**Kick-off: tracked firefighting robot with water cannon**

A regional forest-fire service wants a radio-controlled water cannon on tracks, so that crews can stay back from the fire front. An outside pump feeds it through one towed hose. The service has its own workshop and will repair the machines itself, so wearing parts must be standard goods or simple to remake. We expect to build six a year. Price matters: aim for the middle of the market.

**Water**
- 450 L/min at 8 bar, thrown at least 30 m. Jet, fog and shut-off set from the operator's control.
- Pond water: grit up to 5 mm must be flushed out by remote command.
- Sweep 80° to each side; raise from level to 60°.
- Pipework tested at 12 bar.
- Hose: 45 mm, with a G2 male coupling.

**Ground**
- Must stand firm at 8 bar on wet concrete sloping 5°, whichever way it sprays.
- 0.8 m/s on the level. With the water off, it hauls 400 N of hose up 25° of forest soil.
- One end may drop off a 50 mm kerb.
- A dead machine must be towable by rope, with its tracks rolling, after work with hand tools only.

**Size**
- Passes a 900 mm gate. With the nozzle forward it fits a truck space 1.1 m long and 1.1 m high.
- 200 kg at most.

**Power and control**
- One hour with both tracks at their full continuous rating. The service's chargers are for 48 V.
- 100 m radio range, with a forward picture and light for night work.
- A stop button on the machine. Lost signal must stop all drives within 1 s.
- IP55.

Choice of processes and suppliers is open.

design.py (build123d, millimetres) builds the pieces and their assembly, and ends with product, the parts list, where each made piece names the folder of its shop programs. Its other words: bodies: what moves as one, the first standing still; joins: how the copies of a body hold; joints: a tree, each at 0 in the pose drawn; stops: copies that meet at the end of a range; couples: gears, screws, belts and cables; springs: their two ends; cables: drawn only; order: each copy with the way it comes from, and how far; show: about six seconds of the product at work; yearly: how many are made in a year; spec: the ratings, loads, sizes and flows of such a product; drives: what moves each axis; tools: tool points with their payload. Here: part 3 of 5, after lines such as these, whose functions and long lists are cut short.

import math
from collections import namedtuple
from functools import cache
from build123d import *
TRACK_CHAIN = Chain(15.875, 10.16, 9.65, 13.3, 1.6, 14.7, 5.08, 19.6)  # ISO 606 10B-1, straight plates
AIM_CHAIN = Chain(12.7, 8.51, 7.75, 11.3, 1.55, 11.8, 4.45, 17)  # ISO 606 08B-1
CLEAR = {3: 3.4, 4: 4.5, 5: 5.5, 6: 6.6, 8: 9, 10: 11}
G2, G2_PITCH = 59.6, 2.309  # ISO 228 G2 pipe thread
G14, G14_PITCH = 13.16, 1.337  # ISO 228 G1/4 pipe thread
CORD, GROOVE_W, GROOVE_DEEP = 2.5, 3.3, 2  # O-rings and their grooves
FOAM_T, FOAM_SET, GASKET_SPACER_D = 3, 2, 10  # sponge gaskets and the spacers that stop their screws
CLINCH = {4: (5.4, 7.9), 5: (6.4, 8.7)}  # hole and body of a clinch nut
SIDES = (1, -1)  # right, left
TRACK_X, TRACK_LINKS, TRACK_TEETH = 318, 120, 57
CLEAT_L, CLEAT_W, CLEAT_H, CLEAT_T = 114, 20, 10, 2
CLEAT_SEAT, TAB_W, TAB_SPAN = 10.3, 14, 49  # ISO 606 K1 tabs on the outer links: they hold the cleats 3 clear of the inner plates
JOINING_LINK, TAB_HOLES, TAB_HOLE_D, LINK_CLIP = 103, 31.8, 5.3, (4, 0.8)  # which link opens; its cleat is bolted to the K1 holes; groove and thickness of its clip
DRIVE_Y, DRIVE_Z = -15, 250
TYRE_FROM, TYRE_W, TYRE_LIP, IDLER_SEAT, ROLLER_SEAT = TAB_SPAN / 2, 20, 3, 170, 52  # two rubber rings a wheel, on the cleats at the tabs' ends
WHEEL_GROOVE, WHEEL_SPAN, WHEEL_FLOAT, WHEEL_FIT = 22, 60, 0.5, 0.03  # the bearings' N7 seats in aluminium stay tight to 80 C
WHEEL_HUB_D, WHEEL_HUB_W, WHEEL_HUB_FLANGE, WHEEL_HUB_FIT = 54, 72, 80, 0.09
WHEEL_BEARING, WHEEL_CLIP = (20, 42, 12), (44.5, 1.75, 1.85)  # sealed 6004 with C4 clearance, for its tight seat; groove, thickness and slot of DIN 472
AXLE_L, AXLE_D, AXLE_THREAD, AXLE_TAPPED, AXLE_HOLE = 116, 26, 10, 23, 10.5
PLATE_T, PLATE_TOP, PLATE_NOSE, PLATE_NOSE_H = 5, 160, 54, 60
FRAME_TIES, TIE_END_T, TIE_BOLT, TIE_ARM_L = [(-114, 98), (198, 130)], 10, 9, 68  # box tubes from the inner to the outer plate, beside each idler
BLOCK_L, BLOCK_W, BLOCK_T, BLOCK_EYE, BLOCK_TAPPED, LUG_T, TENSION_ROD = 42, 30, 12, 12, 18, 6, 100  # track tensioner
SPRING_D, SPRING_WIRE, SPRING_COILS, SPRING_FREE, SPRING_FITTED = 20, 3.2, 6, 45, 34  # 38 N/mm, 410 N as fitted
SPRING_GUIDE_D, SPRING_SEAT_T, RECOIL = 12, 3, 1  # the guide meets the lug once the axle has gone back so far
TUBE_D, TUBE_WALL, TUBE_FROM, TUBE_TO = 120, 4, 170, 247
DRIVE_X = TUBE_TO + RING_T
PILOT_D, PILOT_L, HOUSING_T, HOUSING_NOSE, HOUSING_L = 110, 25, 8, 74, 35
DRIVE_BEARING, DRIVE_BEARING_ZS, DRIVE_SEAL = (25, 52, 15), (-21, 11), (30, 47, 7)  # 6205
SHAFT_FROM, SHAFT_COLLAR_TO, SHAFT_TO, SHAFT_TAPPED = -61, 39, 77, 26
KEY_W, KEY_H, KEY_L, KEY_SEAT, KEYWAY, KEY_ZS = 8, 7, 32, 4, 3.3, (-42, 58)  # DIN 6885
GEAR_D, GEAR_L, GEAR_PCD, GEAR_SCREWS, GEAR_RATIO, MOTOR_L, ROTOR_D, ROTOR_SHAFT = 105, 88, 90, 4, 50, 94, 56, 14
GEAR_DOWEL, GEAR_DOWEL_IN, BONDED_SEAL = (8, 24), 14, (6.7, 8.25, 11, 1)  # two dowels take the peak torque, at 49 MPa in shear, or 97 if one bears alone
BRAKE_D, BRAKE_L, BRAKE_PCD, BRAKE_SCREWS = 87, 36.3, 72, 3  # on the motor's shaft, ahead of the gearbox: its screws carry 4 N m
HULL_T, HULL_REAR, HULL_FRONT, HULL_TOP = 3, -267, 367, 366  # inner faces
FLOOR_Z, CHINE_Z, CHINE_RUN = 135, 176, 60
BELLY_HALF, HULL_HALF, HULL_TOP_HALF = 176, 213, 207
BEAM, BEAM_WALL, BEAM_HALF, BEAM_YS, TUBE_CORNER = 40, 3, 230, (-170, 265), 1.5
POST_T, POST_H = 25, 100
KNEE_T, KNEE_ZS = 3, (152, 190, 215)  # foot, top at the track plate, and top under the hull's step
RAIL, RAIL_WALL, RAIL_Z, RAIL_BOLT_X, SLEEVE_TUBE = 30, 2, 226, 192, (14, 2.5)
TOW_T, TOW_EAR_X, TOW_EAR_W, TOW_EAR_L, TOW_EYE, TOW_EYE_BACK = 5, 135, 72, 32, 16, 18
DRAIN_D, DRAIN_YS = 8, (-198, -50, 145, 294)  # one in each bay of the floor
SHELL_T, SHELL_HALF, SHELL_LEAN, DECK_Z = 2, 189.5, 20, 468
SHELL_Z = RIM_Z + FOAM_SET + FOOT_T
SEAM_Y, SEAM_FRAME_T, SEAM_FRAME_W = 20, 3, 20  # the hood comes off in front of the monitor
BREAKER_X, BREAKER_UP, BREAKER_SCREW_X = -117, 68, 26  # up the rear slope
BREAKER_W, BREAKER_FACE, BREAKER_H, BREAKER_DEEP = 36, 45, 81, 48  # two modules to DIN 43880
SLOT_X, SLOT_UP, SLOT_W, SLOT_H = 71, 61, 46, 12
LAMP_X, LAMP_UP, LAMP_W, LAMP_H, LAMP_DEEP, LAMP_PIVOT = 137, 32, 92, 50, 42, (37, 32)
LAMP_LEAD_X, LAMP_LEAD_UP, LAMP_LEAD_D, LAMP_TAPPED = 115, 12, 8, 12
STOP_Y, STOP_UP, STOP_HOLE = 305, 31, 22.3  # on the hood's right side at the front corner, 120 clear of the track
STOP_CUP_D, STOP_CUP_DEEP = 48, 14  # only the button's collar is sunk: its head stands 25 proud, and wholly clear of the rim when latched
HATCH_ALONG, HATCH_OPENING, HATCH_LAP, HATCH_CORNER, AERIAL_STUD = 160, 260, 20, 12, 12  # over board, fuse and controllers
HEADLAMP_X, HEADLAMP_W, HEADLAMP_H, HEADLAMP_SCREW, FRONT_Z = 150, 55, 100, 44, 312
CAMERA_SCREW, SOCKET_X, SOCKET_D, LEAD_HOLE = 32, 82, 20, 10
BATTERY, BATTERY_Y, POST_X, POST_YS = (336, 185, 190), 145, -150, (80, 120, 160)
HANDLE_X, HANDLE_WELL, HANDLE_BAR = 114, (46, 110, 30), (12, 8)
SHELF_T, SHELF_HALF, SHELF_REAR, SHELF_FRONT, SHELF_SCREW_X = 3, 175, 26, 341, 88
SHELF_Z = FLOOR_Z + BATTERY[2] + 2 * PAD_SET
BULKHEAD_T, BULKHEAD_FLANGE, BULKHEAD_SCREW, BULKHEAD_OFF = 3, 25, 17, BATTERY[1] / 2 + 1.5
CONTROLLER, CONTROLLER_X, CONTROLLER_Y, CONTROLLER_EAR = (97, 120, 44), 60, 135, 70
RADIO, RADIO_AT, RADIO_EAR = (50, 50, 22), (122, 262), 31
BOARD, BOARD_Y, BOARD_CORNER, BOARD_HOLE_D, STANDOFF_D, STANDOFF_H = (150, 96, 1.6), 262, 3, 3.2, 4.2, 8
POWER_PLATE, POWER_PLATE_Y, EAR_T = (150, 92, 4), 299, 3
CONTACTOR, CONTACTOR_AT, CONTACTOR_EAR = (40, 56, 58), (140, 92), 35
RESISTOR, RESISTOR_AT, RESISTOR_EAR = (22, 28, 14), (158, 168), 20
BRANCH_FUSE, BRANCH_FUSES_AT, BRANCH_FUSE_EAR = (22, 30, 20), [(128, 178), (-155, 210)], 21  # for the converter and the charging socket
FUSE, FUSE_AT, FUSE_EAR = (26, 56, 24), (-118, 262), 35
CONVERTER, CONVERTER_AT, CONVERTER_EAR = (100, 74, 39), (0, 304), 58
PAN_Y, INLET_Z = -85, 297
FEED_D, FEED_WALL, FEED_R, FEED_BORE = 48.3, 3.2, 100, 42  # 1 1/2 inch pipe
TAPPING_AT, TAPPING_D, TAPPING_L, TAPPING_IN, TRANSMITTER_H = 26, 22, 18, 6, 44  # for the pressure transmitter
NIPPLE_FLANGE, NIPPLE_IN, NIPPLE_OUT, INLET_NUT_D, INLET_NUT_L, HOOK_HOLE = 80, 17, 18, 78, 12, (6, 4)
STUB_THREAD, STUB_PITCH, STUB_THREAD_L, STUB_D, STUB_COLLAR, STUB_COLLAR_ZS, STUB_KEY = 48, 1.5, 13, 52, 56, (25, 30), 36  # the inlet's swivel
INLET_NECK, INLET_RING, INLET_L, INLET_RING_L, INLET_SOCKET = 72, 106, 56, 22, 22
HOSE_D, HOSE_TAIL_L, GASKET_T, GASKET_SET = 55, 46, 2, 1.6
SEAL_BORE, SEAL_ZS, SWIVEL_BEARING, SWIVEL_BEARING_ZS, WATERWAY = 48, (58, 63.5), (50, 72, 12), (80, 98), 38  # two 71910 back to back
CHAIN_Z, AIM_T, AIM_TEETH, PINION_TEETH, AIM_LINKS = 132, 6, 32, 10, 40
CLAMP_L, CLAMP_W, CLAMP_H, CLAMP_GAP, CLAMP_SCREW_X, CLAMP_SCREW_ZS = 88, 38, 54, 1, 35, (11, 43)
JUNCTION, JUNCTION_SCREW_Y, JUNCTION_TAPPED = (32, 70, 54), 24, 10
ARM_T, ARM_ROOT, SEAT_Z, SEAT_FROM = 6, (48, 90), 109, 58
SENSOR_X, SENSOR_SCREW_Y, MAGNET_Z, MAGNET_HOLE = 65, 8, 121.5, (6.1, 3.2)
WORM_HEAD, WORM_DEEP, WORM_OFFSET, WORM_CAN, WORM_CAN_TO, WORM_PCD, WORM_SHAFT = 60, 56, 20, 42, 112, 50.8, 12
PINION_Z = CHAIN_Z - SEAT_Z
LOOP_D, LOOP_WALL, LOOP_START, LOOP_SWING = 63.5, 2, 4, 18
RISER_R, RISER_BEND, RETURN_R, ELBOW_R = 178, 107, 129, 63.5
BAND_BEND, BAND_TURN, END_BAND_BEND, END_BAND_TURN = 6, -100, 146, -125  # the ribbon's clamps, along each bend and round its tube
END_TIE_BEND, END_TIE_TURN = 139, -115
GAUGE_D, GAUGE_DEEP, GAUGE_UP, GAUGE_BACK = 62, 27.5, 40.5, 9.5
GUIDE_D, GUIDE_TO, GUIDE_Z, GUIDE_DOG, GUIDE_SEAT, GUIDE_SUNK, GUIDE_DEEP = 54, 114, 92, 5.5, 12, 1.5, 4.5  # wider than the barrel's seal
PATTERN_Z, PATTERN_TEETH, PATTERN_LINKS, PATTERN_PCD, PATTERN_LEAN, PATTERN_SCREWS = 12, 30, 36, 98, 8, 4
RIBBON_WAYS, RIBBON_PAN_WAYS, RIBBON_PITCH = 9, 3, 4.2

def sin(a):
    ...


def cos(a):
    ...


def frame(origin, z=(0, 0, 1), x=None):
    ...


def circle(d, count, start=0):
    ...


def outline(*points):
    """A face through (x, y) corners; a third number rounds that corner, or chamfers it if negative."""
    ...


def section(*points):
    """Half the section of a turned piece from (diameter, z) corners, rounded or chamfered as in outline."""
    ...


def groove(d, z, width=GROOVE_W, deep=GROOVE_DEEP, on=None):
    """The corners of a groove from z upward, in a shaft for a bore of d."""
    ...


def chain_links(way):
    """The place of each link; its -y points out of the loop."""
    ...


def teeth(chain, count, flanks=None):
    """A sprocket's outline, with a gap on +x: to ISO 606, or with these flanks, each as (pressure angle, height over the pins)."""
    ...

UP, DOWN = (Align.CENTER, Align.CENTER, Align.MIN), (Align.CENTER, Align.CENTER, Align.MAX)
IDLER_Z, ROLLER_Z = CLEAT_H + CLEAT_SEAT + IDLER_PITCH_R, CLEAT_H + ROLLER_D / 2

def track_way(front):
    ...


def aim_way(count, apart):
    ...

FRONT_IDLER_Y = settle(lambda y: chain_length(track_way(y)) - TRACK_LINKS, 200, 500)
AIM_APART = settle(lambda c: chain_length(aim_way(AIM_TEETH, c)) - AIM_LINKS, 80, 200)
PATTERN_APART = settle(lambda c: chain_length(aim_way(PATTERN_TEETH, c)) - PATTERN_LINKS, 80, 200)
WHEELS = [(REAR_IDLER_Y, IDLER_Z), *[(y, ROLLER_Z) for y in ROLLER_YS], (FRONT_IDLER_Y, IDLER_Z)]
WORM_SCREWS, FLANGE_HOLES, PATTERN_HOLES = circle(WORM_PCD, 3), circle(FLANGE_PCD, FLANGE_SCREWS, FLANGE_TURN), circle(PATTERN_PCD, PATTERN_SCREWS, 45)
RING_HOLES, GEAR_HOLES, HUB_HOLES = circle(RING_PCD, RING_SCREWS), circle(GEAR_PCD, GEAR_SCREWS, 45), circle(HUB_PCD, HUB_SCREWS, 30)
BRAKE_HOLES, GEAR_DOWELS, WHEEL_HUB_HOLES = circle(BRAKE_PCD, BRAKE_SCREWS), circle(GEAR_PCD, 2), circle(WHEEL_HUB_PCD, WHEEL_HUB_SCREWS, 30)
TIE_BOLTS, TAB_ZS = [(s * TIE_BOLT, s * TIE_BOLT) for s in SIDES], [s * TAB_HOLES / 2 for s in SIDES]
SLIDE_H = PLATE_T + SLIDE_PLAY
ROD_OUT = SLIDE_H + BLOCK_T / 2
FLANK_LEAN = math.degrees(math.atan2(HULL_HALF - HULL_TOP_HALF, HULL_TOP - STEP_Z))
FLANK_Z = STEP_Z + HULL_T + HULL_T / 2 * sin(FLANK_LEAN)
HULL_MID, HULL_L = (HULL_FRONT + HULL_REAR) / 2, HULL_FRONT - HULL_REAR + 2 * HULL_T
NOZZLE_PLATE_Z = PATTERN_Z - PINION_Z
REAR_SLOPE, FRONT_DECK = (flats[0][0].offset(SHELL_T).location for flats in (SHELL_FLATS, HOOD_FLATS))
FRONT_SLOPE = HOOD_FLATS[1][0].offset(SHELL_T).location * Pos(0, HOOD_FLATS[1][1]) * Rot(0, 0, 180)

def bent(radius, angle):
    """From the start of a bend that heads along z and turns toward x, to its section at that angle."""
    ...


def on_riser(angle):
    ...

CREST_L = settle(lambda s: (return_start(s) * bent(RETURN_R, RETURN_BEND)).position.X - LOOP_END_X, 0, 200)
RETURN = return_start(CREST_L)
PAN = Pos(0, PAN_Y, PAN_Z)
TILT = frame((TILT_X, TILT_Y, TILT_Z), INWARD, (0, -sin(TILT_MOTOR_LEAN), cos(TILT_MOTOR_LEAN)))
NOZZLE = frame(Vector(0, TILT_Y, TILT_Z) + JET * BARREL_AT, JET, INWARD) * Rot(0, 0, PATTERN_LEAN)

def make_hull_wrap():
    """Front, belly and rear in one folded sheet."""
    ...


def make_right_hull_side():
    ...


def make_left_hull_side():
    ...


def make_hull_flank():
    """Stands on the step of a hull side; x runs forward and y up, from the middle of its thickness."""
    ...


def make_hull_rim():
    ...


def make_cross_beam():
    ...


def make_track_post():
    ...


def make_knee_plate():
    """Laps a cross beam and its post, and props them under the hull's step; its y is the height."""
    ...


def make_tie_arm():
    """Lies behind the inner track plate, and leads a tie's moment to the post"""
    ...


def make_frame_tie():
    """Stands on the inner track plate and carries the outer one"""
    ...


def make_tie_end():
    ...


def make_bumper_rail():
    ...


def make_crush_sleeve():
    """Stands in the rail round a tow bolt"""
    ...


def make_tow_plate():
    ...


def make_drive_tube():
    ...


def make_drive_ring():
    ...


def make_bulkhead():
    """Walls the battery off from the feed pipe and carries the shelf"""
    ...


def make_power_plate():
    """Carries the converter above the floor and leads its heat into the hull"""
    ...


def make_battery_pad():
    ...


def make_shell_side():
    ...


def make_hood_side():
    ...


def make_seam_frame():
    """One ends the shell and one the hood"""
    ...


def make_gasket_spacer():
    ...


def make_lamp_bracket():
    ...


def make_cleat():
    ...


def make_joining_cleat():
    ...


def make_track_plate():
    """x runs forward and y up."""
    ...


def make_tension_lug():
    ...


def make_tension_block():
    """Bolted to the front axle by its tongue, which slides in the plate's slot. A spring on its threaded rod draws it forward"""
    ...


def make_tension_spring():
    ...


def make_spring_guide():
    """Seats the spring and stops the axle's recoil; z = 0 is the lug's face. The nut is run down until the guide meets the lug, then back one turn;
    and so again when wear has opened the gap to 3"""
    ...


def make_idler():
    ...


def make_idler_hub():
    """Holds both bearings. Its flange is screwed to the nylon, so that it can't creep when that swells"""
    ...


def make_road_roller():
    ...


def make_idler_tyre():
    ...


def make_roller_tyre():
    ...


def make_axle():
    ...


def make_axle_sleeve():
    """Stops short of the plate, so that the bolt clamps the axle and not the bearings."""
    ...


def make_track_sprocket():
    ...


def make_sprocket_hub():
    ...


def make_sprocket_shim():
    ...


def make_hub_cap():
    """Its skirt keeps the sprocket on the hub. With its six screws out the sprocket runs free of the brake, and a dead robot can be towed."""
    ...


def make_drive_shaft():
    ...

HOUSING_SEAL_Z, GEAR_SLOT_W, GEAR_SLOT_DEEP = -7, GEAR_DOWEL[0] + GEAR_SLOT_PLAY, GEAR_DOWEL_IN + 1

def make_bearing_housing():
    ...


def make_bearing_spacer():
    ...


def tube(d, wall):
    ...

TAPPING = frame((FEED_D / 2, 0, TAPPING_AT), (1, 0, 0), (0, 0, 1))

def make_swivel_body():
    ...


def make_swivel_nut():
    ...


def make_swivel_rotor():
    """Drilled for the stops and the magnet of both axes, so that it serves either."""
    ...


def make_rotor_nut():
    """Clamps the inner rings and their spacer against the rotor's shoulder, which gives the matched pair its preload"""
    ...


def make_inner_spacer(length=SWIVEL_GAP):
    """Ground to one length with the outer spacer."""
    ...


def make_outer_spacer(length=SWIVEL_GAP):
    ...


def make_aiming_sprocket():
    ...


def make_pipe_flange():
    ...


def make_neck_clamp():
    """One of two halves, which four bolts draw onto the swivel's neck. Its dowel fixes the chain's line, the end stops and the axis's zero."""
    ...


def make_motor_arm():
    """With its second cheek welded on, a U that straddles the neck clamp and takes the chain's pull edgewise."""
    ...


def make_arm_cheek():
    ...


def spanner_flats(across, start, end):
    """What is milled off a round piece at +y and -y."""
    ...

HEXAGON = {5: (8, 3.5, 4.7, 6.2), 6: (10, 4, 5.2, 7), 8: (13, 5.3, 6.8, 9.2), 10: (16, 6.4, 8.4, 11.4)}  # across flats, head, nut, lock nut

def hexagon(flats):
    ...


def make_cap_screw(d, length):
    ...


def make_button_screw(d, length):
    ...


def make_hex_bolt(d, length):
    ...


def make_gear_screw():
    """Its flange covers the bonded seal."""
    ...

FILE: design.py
def make_sealing_lip():
    bore, web, _, high = BONDED_SEAL
    with BuildPart() as lip:
        revolve(section((bore, 0.3), (bore + 0.6, -0.15), (web, 0), (web, high), (bore + 0.6, high + 0.15), (bore, high - 0.3)), Axis.Z)
    return lip.part


@cache
def make_dowel(d, length):
    with BuildPart() as dowel:
        revolve(section((0, 0), (d, 0, -0.1 * d), (d, length, -0.1 * d), (0, length)), Axis.Z)
    return dowel.part


def make_tension_screw():
    with BuildPart() as rod:
        Cylinder(3, TENSION_ROD, align=DOWN)
    return rod.part


GUIDE_SHANK = 6


def make_guide_screw():
    """Its plain dog point runs in the barrel's slot."""
    tip = -GUIDE_SHANK - GUIDE_DEEP
    with BuildPart() as screw:
        revolve(section((0, tip), (GUIDE_DOG, tip, -0.3), (GUIDE_DOG, -GUIDE_SHANK), (8, -GUIDE_SHANK, -0.6), (8, 0), (11, 0), (11, 3.6, 1), (0, 3.6)), Axis.Z)
        with Locations((0, 0, 3.6)):
            Box(12, 1.6, 3.6, mode=Mode.SUBTRACT)
    return screw.part


@cache
def make_lock_nut(d):
    flats, _, high, whole = HEXAGON[d]
    with BuildPart() as nut:
        extrude(hexagon(flats), high)
        with Locations((0, 0, high)):
            Cone(0.47 * flats, 0.4 * flats, whole - high, align=UP)
        Hole(d / 2)
    return nut.part


@cache
def make_panel_nut(d, flats, high):
    with BuildPart() as nut:
        extrude(hexagon(flats), high)
        Hole(d / 2)
    return nut.part


@cache
def make_washer(bore, d, high):
    with BuildPart() as washer:
        Cylinder(d / 2, high, align=UP)
        Hole(bore / 2)
    return washer.part


@cache
def make_clinch_nut(d):
    hole, body = CLINCH[d]
    with BuildPart() as nut:
        revolve(section((d, -0.9), (hole, -0.9), (hole, 0), (body, 0), (body, 2), (d, 2)), Axis.Z)
    return nut.part


@cache
def make_o_ring(bore):
    with BuildPart() as ring:
        Torus((bore + CORD) / 2, CORD / 2)
    return ring.part


def race(size):
    return size[0] + 0.32 * (size[1] - size[0])


@cache
def make_inner_ring(size):
    with BuildPart() as ring:
        revolve(section((size[0], 0, -0.4), (race(size), 0), (race(size), size[2]), (size[0], size[2], -0.4)), Axis.Z)
    return ring.part


@cache
def make_outer_ring(size):
    with BuildPart() as ring:
        revolve(section((race(size) + 0.6, 0), (size[1], 0, -0.4), (size[1], size[2], -0.4), (race(size) + 0.6, size[2])), Axis.Z)
    return ring.part


@cache
def make_circlip(floor, thick, back, lug, gap):
    """DIN 471, sprung into its groove."""
    with BuildPart() as clip:
        with BuildSketch():
            with Locations((0, 0.2 * back)):
                Circle(floor / 2 + 0.8 * back)
            Rectangle(2.6 * gap, floor / 2 + lug, align=(Align.CENTER, Align.MAX))
            Circle(floor / 2 + lug, mode=Mode.INTERSECT)
            Circle(floor / 2, mode=Mode.SUBTRACT)
            Rectangle(gap, floor, align=(Align.CENTER, Align.MAX), mode=Mode.SUBTRACT)
            with Locations([(s * 0.9 * gap, -floor / 2 - 0.4 * lug) for s in SIDES]):
                Circle(0.18 * lug, mode=Mode.SUBTRACT)
        extrude(amount=thick)
    return clip.part


def make_wheel_circlip():
    """DIN 472, sprung into its groove."""
    (floor, thick, _), back, lug, gap, hole = WHEEL_CLIP, 4.1, 5.9, 7.1, 2.5
    with BuildPart() as clip:
        with BuildSketch():
            Circle(floor / 2)
            with Locations((0, -0.2 * back)):
                Circle(floor / 2 - 0.8 * back, mode=Mode.SUBTRACT)
            with Locations((0, lug - floor / 2)):
                Rectangle(gap + 4 * hole, lug, align=(Align.CENTER, Align.MAX))
            Circle(floor / 2, mode=Mode.INTERSECT)
            Rectangle(gap, floor, align=(Align.CENTER, Align.MAX), mode=Mode.SUBTRACT)
            with Locations([(s * (gap / 2 + hole), lug - floor / 2 - 0.9 * hole) for s in SIDES]):
                Circle(hole / 2, mode=Mode.SUBTRACT)
        extrude(amount=thick)
    return clip.part


def make_shaft_seal():
    d, outer, wide = DRIVE_SEAL
    with BuildPart() as seal:
        revolve(section((d, 0.3), (d + 3, 0), (outer, 0, -0.6), (outer, wide, -0.6), (outer - 4, wide), (outer - 4, 2), (d + 4.5, 2),
                        (d + 4.5, wide - 0.5), (d + 3, wide - 0.5), (d, 5), (d + 2.5, 2), (d, 0.8)), Axis.Z)
    return seal.part


def make_key():
    with BuildPart() as key:
        with BuildSketch():
            SlotOverall(KEY_L, KEY_W)
        extrude(amount=KEY_H)
    return key.part


def make_grease_nipple():
    with BuildPart() as nipple:
        extrude(hexagon(7), 3)
        revolve(section((0, -5.5), (6, -5.5, -0.6), (6, 3), (4.9, 4.4), (4.9, 5.8), (6.5, 6.8), (6.5, 7.9), (3.2, 10.5), (0, 10.5)), Axis.Z)
    return nipple.part


def make_magnet():
    with BuildPart() as magnet:
        Cylinder(3, 3, align=UP)
    return magnet.part


def outer_plate(chain, side, tab):
    """One plate of an outer link; its K1 tab is bent outward."""
    a, b, under = side * (chain.link / 2 + 0.1), side * (chain.link / 2 + 0.1 + chain.plate), chain.plate - CLEAT_SEAT
    with BuildPart() as plate:
        with BuildSketch(Plane.XY.offset(a)):
            SlotCenterToCenter(chain.pitch, chain.height)
        extrude(amount=b - a)
        if tab:
            extrude(Plane.YZ * outline((0, a), (-CLEAT_SEAT, a), (-CLEAT_SEAT, side * TAB_SPAN / 2), (under, side * TAB_SPAN / 2), (under, b), (0, b)), TAB_W / 2, both=True)
    return plate.part


def make_chain(chain, way, tabs=False, open_at=None):
    with BuildPart() as inner:
        with BuildSketch():
            SlotCenterToCenter(chain.pitch, chain.height)
        extrude(amount=chain.link / 2, both=True)
        Box(3 * chain.pitch, 2 * chain.height, chain.inner, mode=Mode.SUBTRACT)
        with GridLocations(chain.pitch, 1, 2, 1):
            Cylinder(chain.roller / 2, chain.inner)
            Hole(chain.pin / 2 + 0.1)
    with BuildPart() as outer:
        add([outer_plate(chain, s, tabs) for s in SIDES])
        with GridLocations(chain.pitch, 1, 2, 1):
            Cylinder(chain.pin / 2, chain.width)
    return Part(Compound([(inner, outer)[k % 2].part.solid().moved(place) for k, place in enumerate(chain_links(way)) if k != open_at]).wrapped)


def make_track_chain():
    return make_chain(TRACK_CHAIN, track_way(FRONT_IDLER_Y), tabs=True, open_at=JOINING_LINK)


LINK_CLIP_Z = TRACK_CHAIN.link / 2 + 0.1 + TRACK_CHAIN.plate


def drilled_plate(side):
    with BuildPart() as plate:
        add(outer_plate(TRACK_CHAIN, side, True))
        with Locations(frame((0, 0, side * TAB_HOLES / 2), (0, 1, 0))):
            Hole(TAB_HOLE_D / 2)
    return plate.part


def make_joining_link():
    """The plate that carries both pins, grooved for the clip."""
    (floor, thick), pin, end = LINK_CLIP, TRACK_CHAIN.pin, -TRACK_CHAIN.width / 2
    with BuildPart() as link:
        add(drilled_plate(-1))
        with GridLocations(TRACK_CHAIN.pitch, 1, 2, 1):
            add(Solid.revolve(section((0, end), (pin, end), *groove(pin, LINK_CLIP_Z, thick, (pin - floor) / 2), (pin, LINK_CLIP_Z + 2, -0.4), (0, LINK_CLIP_Z + 2)), 360, Axis.Z))
    return link.part


def make_joining_plate():
    with BuildPart() as plate:
        add(drilled_plate(1))
        with GridLocations(TRACK_CHAIN.pitch, 1, 2, 1):
            Hole(TRACK_CHAIN.pin / 2 + 0.02)
    return plate.part


def make_joining_clip():
    floor, thick = LINK_CLIP
    with BuildPart() as clip:
        with BuildSketch():
            SlotCenterToCenter(TRACK_CHAIN.pitch, TRACK_CHAIN.roller)
            with GridLocations(TRACK_CHAIN.pitch, 1, 2, 1):
                Circle(floor / 2, mode=Mode.SUBTRACT)
            Rectangle(TRACK_CHAIN.pitch, floor - 1, mode=Mode.SUBTRACT)
            Rectangle(TRACK_CHAIN.pitch, 1, align=(Align.MIN, Align.CENTER), mode=Mode.SUBTRACT)
        extrude(amount=thick)
    return clip.part


def make_aiming_chain():
    return make_chain(AIM_CHAIN, aim_way(AIM_TEETH, AIM_APART))


def make_pattern_chain():
    return make_chain(AIM_CHAIN, aim_way(PATTERN_TEETH, PATTERN_APART))


PINION_T, PINION_L, PINION_HUB, PINION_SCREW_Z = 7.2, 25, 26, 14


def make_pinion():
    with BuildPart() as pinion:
        extrude(teeth(AIM_CHAIN, PINION_TEETH), PINION_T / 2, both=True)
        Cylinder(PINION_HUB / 2, PINION_L - PINION_T / 2, align=UP)
        Hole(WORM_SHAFT / 2)
        Box(WORM_SHAFT / 2 + 1.8, 4, 2 * PINION_L, align=(Align.MIN, Align.CENTER, Align.CENTER), mode=Mode.SUBTRACT)
        with Locations(frame((0, 0, PINION_SCREW_Z), (0, 1, 0))):
            Cylinder(2.5, PINION_HUB, align=UP, mode=Mode.SUBTRACT)
    return pinion.part


WORM_AXIS_Z = -28
WORM_PLUG = (10, -WORM_HEAD / 2 + 6, -WORM_DEEP - 8)


def make_worm_motor():
    """Case of a worm gear motor: it is screwed on at z = 0, and its can lies along y."""
    with BuildPart() as motor:
        revolve(section((0, -WORM_DEEP), (30, -WORM_DEEP, 3), (34, -WORM_DEEP + 10), (WORM_HEAD, -WORM_DEEP + 10, 5),
                        (WORM_HEAD, -8, 3), (22, -8), (22, 4, -0.5), (0, 4)), Axis.Z)
        with Locations(WORM_SCREWS):
            Cylinder(6.5, 24, align=DOWN)
        with Locations((0, 0, -WORM_DEEP + 2)):
            with PolarLocations(0, 3, 30):
                Box(WORM_HEAD - 14, 3, 10, align=UP)  # ribs
        with Locations(frame((WORM_OFFSET, 0, WORM_AXIS_Z), (0, 1, 0), (1, 0, 0))):
            add(Solid.revolve(section((0, -38), (14, -38, 2), (14, -32), (28, -32, 3), (28, 28), (WORM_CAN + 3, 28, 1),
                                      (WORM_CAN + 3, 35, 1), (WORM_CAN, 35), (WORM_CAN, WORM_CAN_TO - 4, 4),
                                      (24, WORM_CAN_TO - 4), (16, WORM_CAN_TO + 2), (16, WORM_CAN_TO + 6, 2), (0, WORM_CAN_TO + 6)), 360, Axis.Z))
            with Locations((0, 0, -36)):
                with PolarLocations(0, 2, 45, 180):
                    Box(24, 2.5, 6, align=UP)  # ribs on the worm's end cap
        with Locations(WORM_PLUG):
            Box(16, 12, 22, align=UP)  # socket for its lead
        with Locations(WORM_SCREWS):
            Hole(3, 13)
        with Locations((0, 0, 4)):
            Hole(WORM_SHAFT / 2 + 1.05, 40)
    return motor.part


def make_worm_shaft():
    seat = PINION_Z - PINION_T / 2
    with BuildPart() as shaft:
        revolve(section((0, -35.9), (WORM_SHAFT + 2, -35.9), (WORM_SHAFT + 2, seat), (WORM_SHAFT, seat), (WORM_SHAFT, seat + PINION_L, -0.5), (0, seat + PINION_L)),
                Axis.Z)
        with Locations((0, 0, seat + 3)):
            Box(WORM_SHAFT / 2 + 1.5, 4, 20, align=(Align.MIN, Align.CENTER, Align.MIN))  # its key
    return shaft.part


def make_home_sensor():
    with BuildPart() as sensor:
        Box(12, 2 * SENSOR_SCREW_Y + 8, 9, align=UP)
        with Locations([(0, s * SENSOR_SCREW_Y, 9) for s in SIDES]):
            CounterBoreHole(CLEAR[3] / 2, 3, 5.5)
    return sensor.part


def make_junction_box():
    """A sealed distribution block; it lies against the clamp at x = 0."""
    with BuildPart() as box:
        Box(*JUNCTION, align=(Align.MAX, Align.CENTER, Align.MIN))
        fillet(box.edges().filter_by(Axis.X), 3)
        with Locations([frame((-JUNCTION[0], s * JUNCTION_SCREW_Y, JUNCTION[2] / 2), (-1, 0, 0)) for s in SIDES]):
            CounterBoreHole(CLEAR[4] / 2, 4, 10)
    return box.part

def make_gear_case():
    """Planetary gearbox of a track drive; it is screwed on at z = 0."""
    with BuildPart() as case:
        revolve(section((42, 4), (DRIVE_BEARING[1] - 0.04, 4, -0.5), (DRIVE_BEARING[1] - 0.04, 0), (GEAR_D, 0, -1),
                        (GEAR_D, -GEAR_L, -1), (ROTOR_SHAFT + 4, -GEAR_L), (ROTOR_SHAFT + 4, -GEAR_L + 8),
                        (84, -GEAR_L + 8), (84, -38), (40.1, -38), (40.1, 0), (42, 0)), Axis.Z)
        with Locations(GEAR_HOLES):
            Hole(3, 15)
        with Locations(GEAR_DOWELS):
            Hole(GEAR_DOWEL[0] / 2 + 0.02, GEAR_DOWEL[1] - GEAR_DOWEL_IN + 2)
    return case.part


def make_gear_output():
    deep = SHAFT_FROM + PILOT_L - 1
    with BuildPart() as output:
        revolve(section((DRIVE_BEARING[0], 0, -0.5), (40, 0), (40, -38.1), (83, -38.1), (83, -GEAR_L + 8.1), (ROTOR_SHAFT + 1, -GEAR_L + 8.1),
                        (ROTOR_SHAFT + 1, -50), (0, -50), (0, deep), (DRIVE_BEARING[0], deep)), Axis.Z)
        Box(DRIVE_BEARING[0] / 2 + KEYWAY, KEY_W, -deep, align=(Align.MIN, Align.CENTER, Align.MAX), mode=Mode.SUBTRACT)
    return output.part


MOTOR_SOCKET_Z = -MOTOR_L + 22


def make_motor_stator():
    with BuildPart() as stator:
        revolve(section((ROTOR_SHAFT + 0.1, 0), (GEAR_D, 0, -1), (GEAR_D, -MOTOR_L, -2), (ROTOR_SHAFT + 0.1, -MOTOR_L),
                        (ROTOR_SHAFT + 0.1, -MOTOR_L + 15), (ROTOR_D + 1, -MOTOR_L + 15),
                        (ROTOR_D + 1, -12), (ROTOR_SHAFT + 0.1, -12)), Axis.Z)
        with Locations((0, 0, -MOTOR_L / 2 + 12)):
            with PolarLocations(GEAR_D / 2, 24):
                Box(8, 5, 46, mode=Mode.SUBTRACT)  # cooling ribs
        with Locations((GEAR_D / 2, 0, MOTOR_SOCKET_Z)):
            Box(12, 40, 20, mode=Mode.SUBTRACT)  # sockets for the phases and the Hall sensors
        with Locations([(x, y, -MOTOR_L) for x, y in BRAKE_HOLES]):
            Hole(2, 11)
    return stator.part


def make_motor_rotor():
    end = -MOTOR_L - 20
    with BuildPart() as rotor:
        revolve(section((0, end), (ROTOR_SHAFT, end, -0.5), (ROTOR_SHAFT, -MOTOR_L + 15.1), (ROTOR_D, -MOTOR_L + 15.1),
                        (ROTOR_D, -12.1), (ROTOR_SHAFT, -12.1), (ROTOR_SHAFT, 36, -0.5), (0, 36)), Axis.Z)
        with Locations((0, 0, end + 3)):
            Box(ROTOR_SHAFT / 2 + 2, 5, 16, align=(Align.MIN, Align.CENTER, Align.MIN))  # key for the brake
    return rotor.part


def make_brake_body():
    """Coil body and armature plate of a spring-applied brake."""
    with BuildPart() as body:
        revolve(section((25, 6), (BRAKE_D - 1, 6), (BRAKE_D - 1, 11), (BRAKE_D, 11), (BRAKE_D, BRAKE_L, -0.9), (52, BRAKE_L), (52, BRAKE_L - 0.8), (25, BRAKE_L - 0.8)),
                Axis.Z)
        with Locations(BRAKE_HOLES):
            Cylinder(4, 7, align=UP)
            Hole(2.15)
    return body.part


def make_brake_disc():
    with BuildPart() as disc:
        revolve(section((ROTOR_SHAFT, 0.05), (62, 0.05), (62, 5.95), (24, 5.95), (24, 18), (ROTOR_SHAFT, 18)), Axis.Z)
        Box(ROTOR_SHAFT / 2 + 2.3, 5, 18, align=(Align.MIN, Align.CENTER, Align.MIN), mode=Mode.SUBTRACT)
    return disc.part


POST_H_BATTERY = 20


def make_battery():
    with BuildPart() as battery:
        Box(*BATTERY, align=UP)
        fillet(battery.edges().filter_by(Axis.Z), 8)
        with Locations([(POST_X, y - BATTERY_Y, BATTERY[2]) for y in POST_YS]):
            Cylinder(9, POST_H_BATTERY, align=UP)  # minus, plus and the charging socket
        with Locations([(s * HANDLE_X, 0, BATTERY[2]) for s in SIDES]):
            Box(*HANDLE_WELL, align=DOWN, mode=Mode.SUBTRACT)
            Box(HANDLE_BAR[0], HANDLE_WELL[1], HANDLE_BAR[1], align=DOWN)  # two sunk handles
    return battery.part


def eared_box(size, ear, along_x=False):
    """The case of an electric unit, with a screw ear at each end."""
    with BuildPart() as case:
        Box(*size, align=UP)
        fillet(case.edges().filter_by(Axis.Z), 3)
        with BuildSketch():
            RectangleRounded(2 * ear + 12, 20, 4, rotation=0 if along_x else 90)
        extrude(amount=EAR_T)
        with Locations(circle(2 * ear, 2, 0 if along_x else 90)):
            Hole(CLEAR[4] / 2)
    return case.part


STUD_H, CONTROLLER_STUD_Y, CONTROLLER_STUD_PITCH = 8, -48, 18


def make_motor_controller():
    with BuildPart() as controller:
        add(eared_box(CONTROLLER, CONTROLLER_EAR))
        with Locations((0, 14, CONTROLLER[2])):
            with GridLocations(9, 1, 9, 1):
                Box(5, 80, 16, mode=Mode.SUBTRACT)
        with Locations((0, CONTROLLER_STUD_Y, CONTROLLER[2])):
            with GridLocations(CONTROLLER_STUD_PITCH, 1, 5, 1):
                Cylinder(6, STUD_H, align=UP)
    return controller.part


def make_converter():
    with BuildPart() as converter:
        add(eared_box(CONVERTER, CONVERTER_EAR, True))
        with Locations((0, 0, CONVERTER[2])):
            with GridLocations(1, 9, 1, 7):
                Box(60, 5, 16, mode=Mode.SUBTRACT)
    return converter.part


STUD_Y = 16


def make_contactor():
    with BuildPart() as contactor:
        add(eared_box(CONTACTOR, CONTACTOR_EAR))
        with Locations([(0, s * STUD_Y, CONTACTOR[2]) for s in SIDES]):
            Cylinder(7, STUD_H, align=UP)
    return contactor.part


def make_fuse_holder():
    with BuildPart() as holder:
        add(eared_box(FUSE, FUSE_EAR))
        with Locations([(0, s * STUD_Y, FUSE[2]) for s in SIDES]):
            Cylinder(7, STUD_H, align=UP)
    return holder.part


def make_branch_fuse():
    return eared_box(BRANCH_FUSE, BRANCH_FUSE_EAR)


def make_precharge_resistor():
    return eared_box(RESISTOR, RESISTOR_EAR)


def make_radio():
    return eared_box(RADIO, RADIO_EAR)


def make_breaker():
    """Its shoulders lie a sheet's thickness under z = 0."""
    with BuildPart() as breaker:
        with Locations((0, 0, -SHELL_T)):
            Box(BREAKER_W, BREAKER_H, BREAKER_DEEP + 4, align=DOWN)
            Box(BREAKER_W, BREAKER_FACE, 10, align=UP)
        with Locations((0, 0, -SHELL_T - BREAKER_DEEP)):
            Box(BREAKER_W, 35.4, 4, align=DOWN, mode=Mode.SUBTRACT)  # slot for a 35 mm DIN rail
        with Locations((0, 0, 8)):
            Box(0.6, BREAKER_FACE, 1, mode=Mode.SUBTRACT)  # between the two poles
    return breaker.part


def make_breaker_lever():
    with BuildPart() as lever:
        with Locations([(s * BREAKER_W / 4, -5, 8) for s in SIDES]):
            Box(11, 16, 6, align=UP)
        with Locations((0, 0, 14)):
            Box(BREAKER_W - 2, 8, 6, align=UP)
    return lever.part


def make_ribbon_grommet():
    with BuildPart() as grommet:
        with BuildSketch(Plane.XY.offset(-SHELL_T)):
            SlotOverall(SLOT_W, SLOT_H)
        extrude(amount=SHELL_T)
        with BuildSketch(Plane.XY, Plane.XY.offset(-SHELL_T - 1.5)):
            SlotOverall(SLOT_W + 4, SLOT_H + 4)
        extrude(amount=1.5)
        with BuildSketch():
            SlotOverall(RIBBON_WAYS * RIBBON_PITCH, RIBBON_PITCH)
        extrude(amount=5, both=True, mode=Mode.SUBTRACT)
    return grommet.part


def make_lead_grommet():
    d = LAMP_LEAD_D
    with BuildPart() as grommet:
        revolve(section((5, 1.5), (d + 3, 1.5, 0.6), (d + 3, 0), (d, 0), (d, -SHELL_T), (d + 3, -SHELL_T), (d + 3, -SHELL_T - 1.5, 0.6), (5, -SHELL_T - 1.5)), Axis.Z)
    return grommet.part


def make_hull_grommet():
    """Pushed into its hole from inside; the plate's inner face is z = 0."""
    with BuildPart() as grommet:
        revolve(section((4, -2), (LEAD_HOLE + 4, -2, 0.6), (LEAD_HOLE + 4, 0), (LEAD_HOLE + 1, 0), (LEAD_HOLE + 1, HULL_T - 0.3, -0.5), (4, HULL_T - 0.3)), Axis.Z)
    return grommet.part


def make_drain_valve():
    """Buttons into the floor, whose upper face is z = 0; its slit skin lets water out and none in. The slit is not drawn"""
    d, under = DRAIN_D, -HULL_T - 1.5
    with BuildPart() as valve:
        revolve(section((0, under + 0.8), (d - 2, under + 0.8), (d - 2, 1), (d + 3, 1, 0.5), (d + 3, 0), (d, 0), (d, -HULL_T), (d + 3, -HULL_T), (d + 3, under, 0.6), (0, under)), Axis.Z)
    return valve.part


def make_work_lamp():
    """Shines along z; it swings on two screws along x."""
    with BuildPart() as lamp:
        Box(LAMP_W, LAMP_H, LAMP_DEEP)
        chamfer(lamp.edges().filter_by(Axis.X).group_by(Axis.Z)[0], 8)
        with Locations((0, 0, -LAMP_DEEP / 2)):
            with GridLocations(1, 9, 1, 5):
                Box(LAMP_W - 10, 5, 24, mode=Mode.SUBTRACT)  # fins
        with Locations((0, 0, LAMP_DEEP / 2)):
            Box(LAMP_W - 10, LAMP_H - 10, 3, align=DOWN, mode=Mode.SUBTRACT)
        with Locations([frame((s * LAMP_W / 2, 0, 0), (s, 0, 0)) for s in SIDES]):
            Hole(2.5, LAMP_TAPPED)
    return lamp.part


def make_work_lamp_lens():
    with BuildPart() as lens:
        with Locations((0, 0, LAMP_DEEP / 2)):
            Box(LAMP_W - 10, LAMP_H - 10, 3, align=DOWN)
    return lens.part


def make_headlamp():
    with BuildPart() as lamp:
        with BuildSketch():
            RectangleRounded(HEADLAMP_W, HEADLAMP_H, 6)
        extrude(amount=EAR_T)
        with BuildSketch():
            RectangleRounded(HEADLAMP_W, HEADLAMP_H - 22, 6)
        extrude(amount=16)
        with Locations([(0, s * HEADLAMP_SCREW) for s in SIDES]):
            Hole(CLEAR[4] / 2)
    return lamp.part


def make_headlamp_lens():
    with BuildPart() as lens:
        with BuildSketch(Plane.XY.offset(16)):
            RectangleRounded(HEADLAMP_W - 2, HEADLAMP_H - 24, 5)
        extrude(amount=10)
        fillet(lens.edges().group_by(Axis.Z)[-1], 4)
    return lens.part


def make_camera():
    with BuildPart() as camera:
        add(eared_box((50, 50, 24), CAMERA_SCREW, True))
        revolve(section((0, 24), (34, 24), (34, 36, -1), (26, 36), (22, 32), (0, 33)), Axis.Z)
    return camera.part


def make_charge_socket():
    """With its cap on; the plate's outer face is z = 0."""
    with BuildPart() as socket:
        revolve(section((0, -18), (14, -18), (14, -12), (SOCKET_D, -12), (SOCKET_D, 0), (27, 0), (27, 3), (24, 3), (24, 14, 2), (0, 14)), Axis.Z)
    return socket.part


def make_aerial():
    with BuildPart() as aerial:
        revolve(section((0, -14), (AERIAL_STUD, -14), (AERIAL_STUD, 0), (80, 0), (76, 12, 6), (0, 12)), Axis.Z)
    return aerial.part


STOP_DEEP = 47


def make_stop_body():
    with BuildPart() as body:
        revolve(section((0, -13), (22, -13), (22, 0), (29.5, 0), (29.5, 11, 1.2), (18.3, 11), (18.3, 5), (0, 5)), Axis.Z)
    return body.part


def make_stop_head():
    with BuildPart() as head:
        revolve(section((0, 10.2), (18, 10.2), (18, 20), (40, 20, 1.5), (40, 39, 9.5), (0, 39)), Axis.Z)
    return head.part


def make_stop_contacts():
    with BuildPart() as contacts:
        with Locations((0, 0, -13)):
            Box(29.5, 29.5, 6, align=DOWN)
            Box(20, 38, STOP_DEEP - 13, align=DOWN)
    return contacts.part


def make_pressure_transmitter():
    with BuildPart() as transmitter:
        extrude(hexagon(22), 8)
        revolve(section((0, -11), (G14, -11, -0.7), (G14, 8), (21, 8), (21, TRANSMITTER_H - 12, -1), (12, TRANSMITTER_H - 12), (12, TRANSMITTER_H), (0, TRANSMITTER_H)), Axis.Z)
    return transmitter.part


def make_hose_tail():
    """G2 male hose coupling with its ferrule."""
    collar = INLET_SOCKET - GASKET_SET + 1.5
    with BuildPart() as tail:
        revolve(section((FEED_BORE, 0), (G2, 0, -1.5), (G2, collar), (68, collar),
                        (68, 32, -1), (HOSE_D + 4, 32), (HOSE_D + 4, HOSE_TAIL_L, -1), (FEED_BORE, HOSE_TAIL_L)), Axis.Z)
        add(spanner_flats(65, collar, HOSE_TAIL_L), mode=Mode.SUBTRACT)
    return tail.part


def make_elbow():
    with BuildPart() as elbow:
        revolve(tube(LOOP_D, LOOP_WALL), Axis((ELBOW_R, 0, 0), (0, 1, 0)), 90)
    return elbow.part


def make_hose_clamp(width=12):
    """Holds the ribbon, which lies on its +x side, to the loop."""
    r, half, over = LOOP_D / 2 - 0.1, (RIBBON_WAYS - RIBBON_PAN_WAYS) * RIBBON_PITCH / 2, RIBBON_PITCH + 1.2
    with BuildPart() as clamp:
        for grow, mode in ((0.8, Mode.ADD), (0, Mode.SUBTRACT)):
            with BuildSketch():
                Circle(r + grow)
                add(outline(*[(x, s * y) for s in SIDES for x, y in [((r + grow) * cos(50), (r + grow) * sin(50)), (r + over + grow, half + 1 + grow)][::s]]))
            extrude(amount=width / 2, both=True, mode=mode)
    return clamp.part


def make_cable_tie():
    with BuildPart() as tie:
        add(make_hose_clamp(3.6))
        with Locations((0, LOOP_D / 2 + 2.5, 0)):
            Box(6, 4, 6)
    return tie.part


def make_hose_clamp_screw():
    with BuildPart() as screw:
        with Locations((0, -LOOP_D / 2 - 5, 0)):
            Box(18, 9, 12)
            Cylinder(4, 28, rotation=(0, 90, 0))
        Hole(LOOP_D / 2 + 0.7)
    return screw.part


def make_gauge_stem():
    with BuildPart() as stem:
        Box(14, 14, GAUGE_UP, align=UP)
        with Locations(Location((0, 0, GAUGE_UP), (90, 0, 0))):
            Cylinder(GAUGE_D / 2 - 1, 42, mode=Mode.SUBTRACT)
        revolve(section((0, 0), (G14, 0), (G14, -11, -0.7), (5, -11), (5, -13), (0, -13)), Axis.Z)
    return stem.part


GAUGE_FACE = Plane((0, GAUGE_BACK - GAUGE_DEEP + 5, GAUGE_UP), (1, 0, 0), (0, -1, 0))
GAUGE_SCREWS, GAUGE_SCREW_L = [GAUGE_FACE.location * Pos(s * 5, -20, 5 - GAUGE_DEEP) * Rot(180, 0, 0) for s in SIDES], 5


def make_gauge_case():
    with BuildPart() as case:
        with Locations(GAUGE_FACE):
            add(Solid.revolve(section((0, 5 - GAUGE_DEEP), (GAUGE_D - 2, 5 - GAUGE_DEEP, 2), (GAUGE_D - 2, -1), (GAUGE_D, -1),
                                      (GAUGE_D, 5, 0.9), (GAUGE_D - 5, 5), (GAUGE_D - 5, 0), (0, 0)), 360, Axis.Z))
        with Locations(GAUGE_SCREWS):
            Hole(1.5, GAUGE_SCREW_L + 2)
    return case.part


def make_gauge_screw():
    """One of two that hold the gauge's movement in its case."""
    with BuildPart() as screw:
        revolve(section((0, -GAUGE_SCREW_L), (3, -GAUGE_SCREW_L), (3, 0), (6, 0), (6, 2, 1), (0, 2)), Axis.Z)
        with Locations((0, 0, 2)):
            Box(7, 0.8, 2, mode=Mode.SUBTRACT)
    return screw.part


def make_gauge_dial():
    with BuildPart() as dial:
        with BuildSketch(GAUGE_FACE):
            Circle(GAUGE_D / 2 - 2.6)
            Circle(3, mode=Mode.SUBTRACT)
            with PolarLocations(23, 17, -45, 270, endpoint=True):
                Rectangle(4, 0.7, mode=Mode.SUBTRACT)
        extrude(amount=0.5)
    return dial.part


def make_gauge_pointer():
    with BuildPart() as pointer:
        with Locations(GAUGE_FACE):
            Cylinder(3, 2, align=UP)
        extrude(GAUGE_FACE.offset(1) * outline((-1.5, -8), (1.5, -8), (0.25, 22), (-0.25, 22)), 0.8)
    return pointer.part


# ---------------------------------------------------------------- places

def outward(side, x, y, z):
    """A place whose z points out to that side of the robot, and whose x points up."""
    return frame((side * x, y, z), (side, 0, 0), (0, 0, 1))


def lift(z):
    return Pos(0, 0, z)


def upright(x):
    """A place at x whose own x runs forward and whose y points up."""
    return Plane.YZ.offset(x).location


FLIP = Rot(180, 0, 0)
DRIVES = [outward(s, DRIVE_X, DRIVE_Y, DRIVE_Z) for s in SIDES]
GEARS = [d * lift(-PILOT_L) for d in DRIVES]
MOTORS = [g * lift(-GEAR_L) for g in GEARS]
BRAKES = [m * lift(-MOTOR_L) * FLIP for m in MOTORS]
AXLES = [outward(s, TRACK_X, y, z) for s in SIDES for y, z in WHEELS]
REAR_AXLES, FRONT_AXLES = AXLES[::len(WHEELS)], AXLES[len(WHEELS) - 1::len(WHEELS)]
ROLLER_AXLES = [a for k, a in enumerate(AXLES) if 0 < k % len(WHEELS) < len(WHEELS) - 1]
PLATE_FACES = [(s * (TRACK_X + w * AXLE_L / 2), s * w) for w in (-1, 1) for s in SIDES]  # inner plates, then outer; and the way each faces
BLOCKS = [frame((x + way * SLIDE_H, *WHEELS[-1]), (way, 0, 0), (0, 1, 0)) for x, way in PLATE_FACES]
LUGS = [frame((x, FRONT_IDLER_Y + PLATE_NOSE, IDLER_Z), (0, 1, 0), (way, 0, 0)) for x, way in PLATE_FACES]
SPRINGS = [lug * Pos(ROD_OUT, 0, LUG_T) for lug in LUGS]
TIE_ARMS = [frame((s * (BEAM_HALF + POST_T / 2), y + w * BEAM / 2, z), (0, w, 0), (1, 0, 0)) for s in SIDES for y, w, (_, z) in zip(BEAM_YS, SIDES, FRAME_TIES)]
IDLER_AXLES, TRACK_PLACES = [*REAR_AXLES, *FRONT_AXLES], chain_links(track_way(FRONT_IDLER_Y))
WELDED_LINKS = [upright(s * TRACK_X) * TRACK_PLACES[k] for s in SIDES for k in range(1, TRACK_LINKS, 2) if k != JOINING_LINK]
JOINING_LINKS = [upright(s * TRACK_X) * TRACK_PLACES[JOINING_LINK] for s in SIDES]
ON_TABS = Rot(0, 0, 180) * Pos(0, CLEAT_SEAT)
RAILS = [Pos(0, HULL_MID) * Rot(0, 0, turn) * Pos(0, (HULL_L + RAIL) / 2, RAIL_Z) for turn in (0, 180)]
SHELL_SIDES = [frame((s * SHELL_HALF, 0, SHELL_Z), (cos(SHELL_LEAN), 0, s * sin(SHELL_LEAN)), (0, 1, 0)) * lift(min(s, 0) * SHELL_T) for s in SIDES]
BREAKER = REAR_SLOPE * Pos(BREAKER_X, BREAKER_UP)
SLOT = REAR_SLOPE * Pos(SLOT_X, SLOT_UP)
STOP = SHELL_SIDES[0] * Pos(STOP_Y, STOP_UP, SHELL_T - STOP_CUP_DEEP)
SEAM = Plane.XZ.offset(-SEAM_Y).location
HATCH = FRONT_DECK * Pos(0, HATCH_ALONG)
AERIAL = HATCH * lift(FOAM_SET + SHELL_T)
LAMP_BRACKETS = [FRONT_SLOPE * Pos(s * LAMP_X, LAMP_UP) for s in SIDES]
LAMP_LEADS = [FRONT_SLOPE * Pos(s * LAMP_LEAD_X, LAMP_LEAD_UP) for s in SIDES]
LAMPS = [frame((b * Pos(0, *LAMP_PIVOT)).position, (0, 1, 0), (-1, 0, 0)) for b in LAMP_BRACKETS]


def on_front(x, z=FRONT_Z):
    return frame((x, HULL_FRONT + HULL_T, z), (0, 1, 0), (-1, 0, 0))


SHELF_TOP, POWER_TOP = SHELF_Z + SHELF_T, FLOOR_Z + BEAM + POWER_PLATE[2]
BOARD_AT = Pos(0, BOARD_Y, SHELF_Z + STANDOFF_H)
NIPPLE = frame((0, HULL_REAR, INLET_Z), (0, -1, 0), (1, 0, 0))
INLET = NIPPLE * lift(HULL_T)
HOSE_TAIL = INLET * lift(STUB_COLLAR_ZS[1] + GASKET_SET)
FEED = frame((0, HULL_REAR + NIPPLE_IN, INLET_Z), (0, 1, 0), (0, 0, 1))
TRANSMITTER = FEED * TAPPING * lift(TAPPING_L - TAPPING_IN)
BASE = Pos(0, PAN_Y, DECK_Z)
SWIVELS = [PAN, TILT]
WORM_MOTORS = [*[s * Pos(AIM_APART, 0, SEAT_Z) for s in SWIVELS], NOZZLE * Pos(PATTERN_APART, 0, NOZZLE_PLATE_Z) * Rot(0, 0, -PATTERN_LEAN)]
JUNCTIONS = [s * Pos(-CLAMP_L / 2, 0) for s in SWIVELS]
SENSORS = [s * Pos(SENSOR_X, 0, SEAT_Z + ARM_T) for s in SWIVELS]
BANDS = [on_riser(BAND_BEND) * Rot(0, 0, BAND_TURN), RETURN * bent(RETURN_R, END_BAND_BEND) * Rot(0, 0, END_BAND_TURN)]
TIES = [on_riser(RISER_BEND) * lift(CREST_L - 8), RETURN * bent(RETURN_R, END_TIE_BEND) * Rot(0, 0, END_TIE_TURN)]

if __name__ == "__main__":
    cleat, track_chain, track_plate, idler, roller = make_cleat(), make_track_chain(), make_track_plate(), make_idler(), make_road_roller()
    beam, post, rail, tow_plate, bulkhead, lug, block = make_cross_beam(), make_track_post(), make_bumper_rail(), make_tow_plate(), make_bulkhead(), make_tension_lug(), make_tension_block()
    flank, crush_sleeve, hub_cap, wheel_circlip = make_hull_flank(), make_crush_sleeve(), make_hub_cap(), make_wheel_circlip()
    gasket_spacer, hull_grommet, drain_valve, tension_screw = make_gasket_spacer(), make_hull_grommet(), make_drain_valve(), make_tension_screw()
    cheek, hood_side, seam_frame, shim, rotor_nut, branch_fuse = make_arm_cheek(), make_hood_side(), make_seam_frame(), make_sprocket_shim(), make_rotor_nut(), make_branch_fuse()
    drive_tube, drive_ring, housing, spacer, shaft = make_drive_tube(), make_drive_ring(), make_bearing_housing(), make_bearing_spacer(), make_drive_shaft()
    hub, track_sprocket, axle, sleeve, key, seal = make_sprocket_hub(), make_track_sprocket(), make_axle(), make_axle_sleeve(), make_key(), make_shaft_seal()
    gear_case, gear_output, stator, rotor, brake, brake_disc = make_gear_case(), make_gear_output(), make_motor_stator(), make_motor_rotor(), make_brake_body(), make_brake_disc()
    pad, controller, grommet = make_battery_pad(), make_motor_controller(), make_lead_grommet()
    lamp_bracket, lamp, lamp_lens, headlamp, headlamp_lens = make_lamp_bracket(), make_work_lamp(), make_work_lamp_lens(), make_headlamp(), make_headlamp_lens()
    body, nut, swivel_rotor, sprocket, flange = make_swivel_body(), make_swivel_nut(), make_swivel_rotor(), make_aiming_sprocket(), make_pipe_flange()
    clamp, arm, worm_motor, worm_shaft, pinion, aiming_chain = make_neck_clamp(), make_motor_arm(), make_worm_motor(), make_worm_shaft(), make_pinion(), make_aiming_chain()
    junction, sensor, magnet, grease_nipple, inner_spacer, outer_spacer = make_junction_box(), make_home_sensor(), make_magnet(), make_grease_nipple(), make_inner_spacer(), make_outer_spacer()
    knee, tie_arm, tie, tie_end, spring, spring_guide = make_knee_plate(), make_tie_arm(), make_frame_tie(), make_tie_end(), make_tension_spring(), make_spring_guide()
    idler_hub, idler_tyre, roller_tyre, gear_screw, sealing_lip, shell_side = make_idler_hub(), make_idler_tyre(), make_roller_tyre(), make_gear_screw(), make_sealing_lip(), make_shell_side()
    joining_link, joining_plate, joining_clip, joining_cleat = make_joining_link(), make_joining_plate(), make_joining_clip(), make_joining_cleat()
    wheel_bearings = [a * lift(z) for a in AXLES for z in (-WHEEL_SPAN / 2, WHEEL_SPAN / 2 - WHEEL_BEARING[2])]
    drive_bearings = [d * lift(z) for d in DRIVES for z in DRIVE_BEARING_ZS]
    swivel_bearings = [s * lift(z) for s in SWIVELS for z in SWIVEL_BEARING_ZS]
    in_groove = lambda z: lift(z + GROOVE_W / 2)

    assembly = Compound(children=[
        make_hull_wrap(),  # Hull wrap-1
        make_right_hull_side(),  # Right hull side-1
        make_left_hull_side(),  # Left hull side-1
        *[frame((s * (HULL_HALF - HULL_T / 2), 0, FLANK_Z), (cos(FLANK_LEAN), 0, s * sin(FLANK_LEAN)), (0, 1, 0)) * flank for s in SIDES],  # Hull flank
        lift(HULL_TOP) * make_hull_rim(),  # Hull rim-1
        *[Pos(0, y, FLOOR_Z + BEAM / 2) * beam for y in BEAM_YS],  # Cross beam
        *[Pos(s * (BEAM_HALF + POST_T / 2), y, FLOOR_Z + BEAM - POST_H) * post for s in SIDES for y in BEAM_YS],  # Track post
        *[Pos(0, y + w * (BEAM + KNEE_T) / 2) * frame((0, 0, 0), (0, -s, 0), (s, 0, 0)) * lift(-KNEE_T / 2) * knee for s in SIDES for y in BEAM_YS for w in SIDES],  # Knee plate
        *[place * tie_arm for place in TIE_ARMS],  # Tie arm
        *[outward(s, TRACK_X - AXLE_L / 2, y, z) * tie for s in SIDES for y, z in FRAME_TIES],  # Frame tie
        *[upright(s * (TRACK_X + AXLE_L / 2) - max(s, 0) * TIE_END_T) * Pos(y, z) * tie_end for s in SIDES for y, z in FRAME_TIES],  # Tie end
        *[Pos(0, BATTERY_Y, FLOOR_Z) * Rot(0, 0, turn) * Pos(0, -BULKHEAD_OFF) * bulkhead for turn in (0, 180)],  # Bulkhead
        lift(FLOOR_Z + BEAM) * make_power_plate(),  # Power plate-1
        *[d * lift(TUBE_FROM - DRIVE_X) * drive_tube for d in DRIVES],  # Drive tube
        *[d * drive_ring for d in DRIVES],  # Drive ring
        *[r * lift(RAIL / 2) * rail for r in RAILS],  # Bumper rail
        *[r * Pos(s * RAIL_BOLT_X, 0, RAIL_WALL) * crush_sleeve for r in RAILS for s in SIDES],  # Crush sleeve
        *[r * lift(-TOW_T) * tow_plate for r in RAILS],  # Tow plate
        *[r * Pos(s * RAIL_BOLT_X, 0, RAIL) * make_hex_bolt(8, 45) for r in RAILS for s in SIDES],  # Tow bolt
        *[r * Pos(s * RAIL_BOLT_X, 0, -TOW_T) * FLIP * make_lock_nut(8) for r in RAILS for s in SIDES],  # Tow nut

        *[upright(x + min(way, 0) * PLATE_T) * track_plate for x, way in PLATE_FACES],  # Track plate
        *[place * lug for place in LUGS],  # Tension lug
        *[place * block for place in BLOCKS],  # Tension block
        *[place * frame((BLOCK_L - BLOCK_EYE - BLOCK_TAPPED + 2 + TENSION_ROD, 0, BLOCK_T / 2), (1, 0, 0)) * tension_screw for place in BLOCKS],  # Tension screw
        *[place * spring for place in SPRINGS],  # Tension spring
        *[place * spring_guide for place in SPRINGS],  # Spring guide
        *[place * lift(SPRING_FITTED + SPRING_SEAT_T) * make_lock_nut(6) for place in SPRINGS],  # Tension nut
        *[place * idler for place in REAR_AXLES],  # Rear idler
        *[place * idler for place in FRONT_AXLES],  # Front idler
        *[place * roller for place in ROLLER_AXLES],  # Road roller
        *[place * idler_hub for place in IDLER_AXLES],  # Idler hub
        *[place * Pos(x, y, WHEEL_HUB_W / 2) * make_cap_screw(6, 25) for place in IDLER_AXLES for x, y in WHEEL_HUB_HOLES],  # Idler screw
        *[place * side * lift(TYRE_FROM) * idler_tyre for place in IDLER_AXLES for side in (FLIP, Pos())],  # Idler tyre
        *[place * side * lift(TYRE_FROM) * roller_tyre for place in ROLLER_AXLES for side in (FLIP, Pos())],  # Roller tyre
        *[place * axle for place in AXLES],  # Axle
        *[place * lift(WHEEL_SPAN / 2) * sleeve for place in AXLES],  # Axle sleeve

        *[place * make_inner_ring(WHEEL_BEARING) for place in wheel_bearings],  # Wheel bearing inner
        *[place * make_outer_ring(WHEEL_BEARING) for place in wheel_bearings],  # Wheel bearing outer
        *[place * side * lift(WHEEL_SPAN / 2) * wheel_circlip for place in AXLES for side in (FLIP, Pos())],  # Wheel circlip
        *[frame((x + way * PLATE_T, y, z), (way, 0, 0)) * make_hex_bolt(AXLE_THREAD, 25) for x, way in PLATE_FACES for y, z in WHEELS[:-1]],  # Axle bolt
        *[place * lift(BLOCK_T) * make_hex_bolt(AXLE_THREAD, 35) for place in BLOCKS],  # Front axle bolt
        *[frame((x + way * PLATE_T, y + a, z + b), (way, 0, 0)) * make_hex_bolt(AXLE_THREAD, 20) for x, way in PLATE_FACES[2:] for y, z in FRAME_TIES for a, b in TIE_BOLTS],  # Tie bolt
        *[upright(s * TRACK_X) * track_chain for s in SIDES],  # Track chain
        *[link * ON_TABS * cleat for link in WELDED_LINKS],  # Cleat
        *[link * joining_link for link in JOINING_LINKS],  # Joining link
        *[link * joining_plate for link in JOINING_LINKS],  # Joining plate
        *[link * lift(LINK_CLIP_Z) * joining_clip for link in JOINING_LINKS],  # Joining clip
        *[link * ON_TABS * joining_cleat for link in JOINING_LINKS],  # Joining cleat
        *[link * ON_TABS * frame((0, -TRACK_CHAIN.plate, z), (0, -1, 0)) * make_button_screw(5, 10) for link in JOINING_LINKS for z in TAB_ZS],  # Cleat screw
        *[link * ON_TABS * frame((0, CLEAT_T, z), (0, 1, 0)) * make_lock_nut(5) for link in JOINING_LINKS for z in TAB_ZS],  # Cleat nut

        *[d * housing for d in DRIVES],  # Bearing housing
        *[d * in_groove(HOUSING_SEAL_Z) * make_o_ring(PILOT_D - 2 * GROOVE_DEEP) for d in DRIVES],  # Housing seal
        *[d * Pos(x, y, HOUSING_T) * make_cap_screw(6, 16) for d in DRIVES for x, y in RING_HOLES],  # Housing screw
        *[place * make_inner_ring(DRIVE_BEARING) for place in drive_bearings],  # Drive bearing inner
        *[place * make_outer_ring(DRIVE_BEARING) for place in drive_bearings],  # Drive bearing outer
        *[d * lift(DRIVE_BEARING_ZS[0] + DRIVE_BEARING[2]) * spacer for d in DRIVES],  # Bearing spacer
        *[d * lift(HOUSING_L) * FLIP * seal for d in DRIVES],  # Shaft seal
        *[d * shaft for d in DRIVES],  # Drive shaft
        *[d * lift(DRIVE_BEARING_ZS[0] - 1.2) * make_circlip(23.9, 1.2, 3, 4.4, 4.2) for d in DRIVES],  # Shaft circlip
        *[d * frame((DRIVE_BEARING[0] / 2 - KEY_SEAT, 0, z), (1, 0, 0), (0, 0, 1)) * key for d in DRIVES for z in KEY_ZS],  # Key
        *[d * hub for d in DRIVES],  # Sprocket hub
        *[d * lift(SHAFT_TO + 1) * hub_cap for d in DRIVES],  # Hub cap
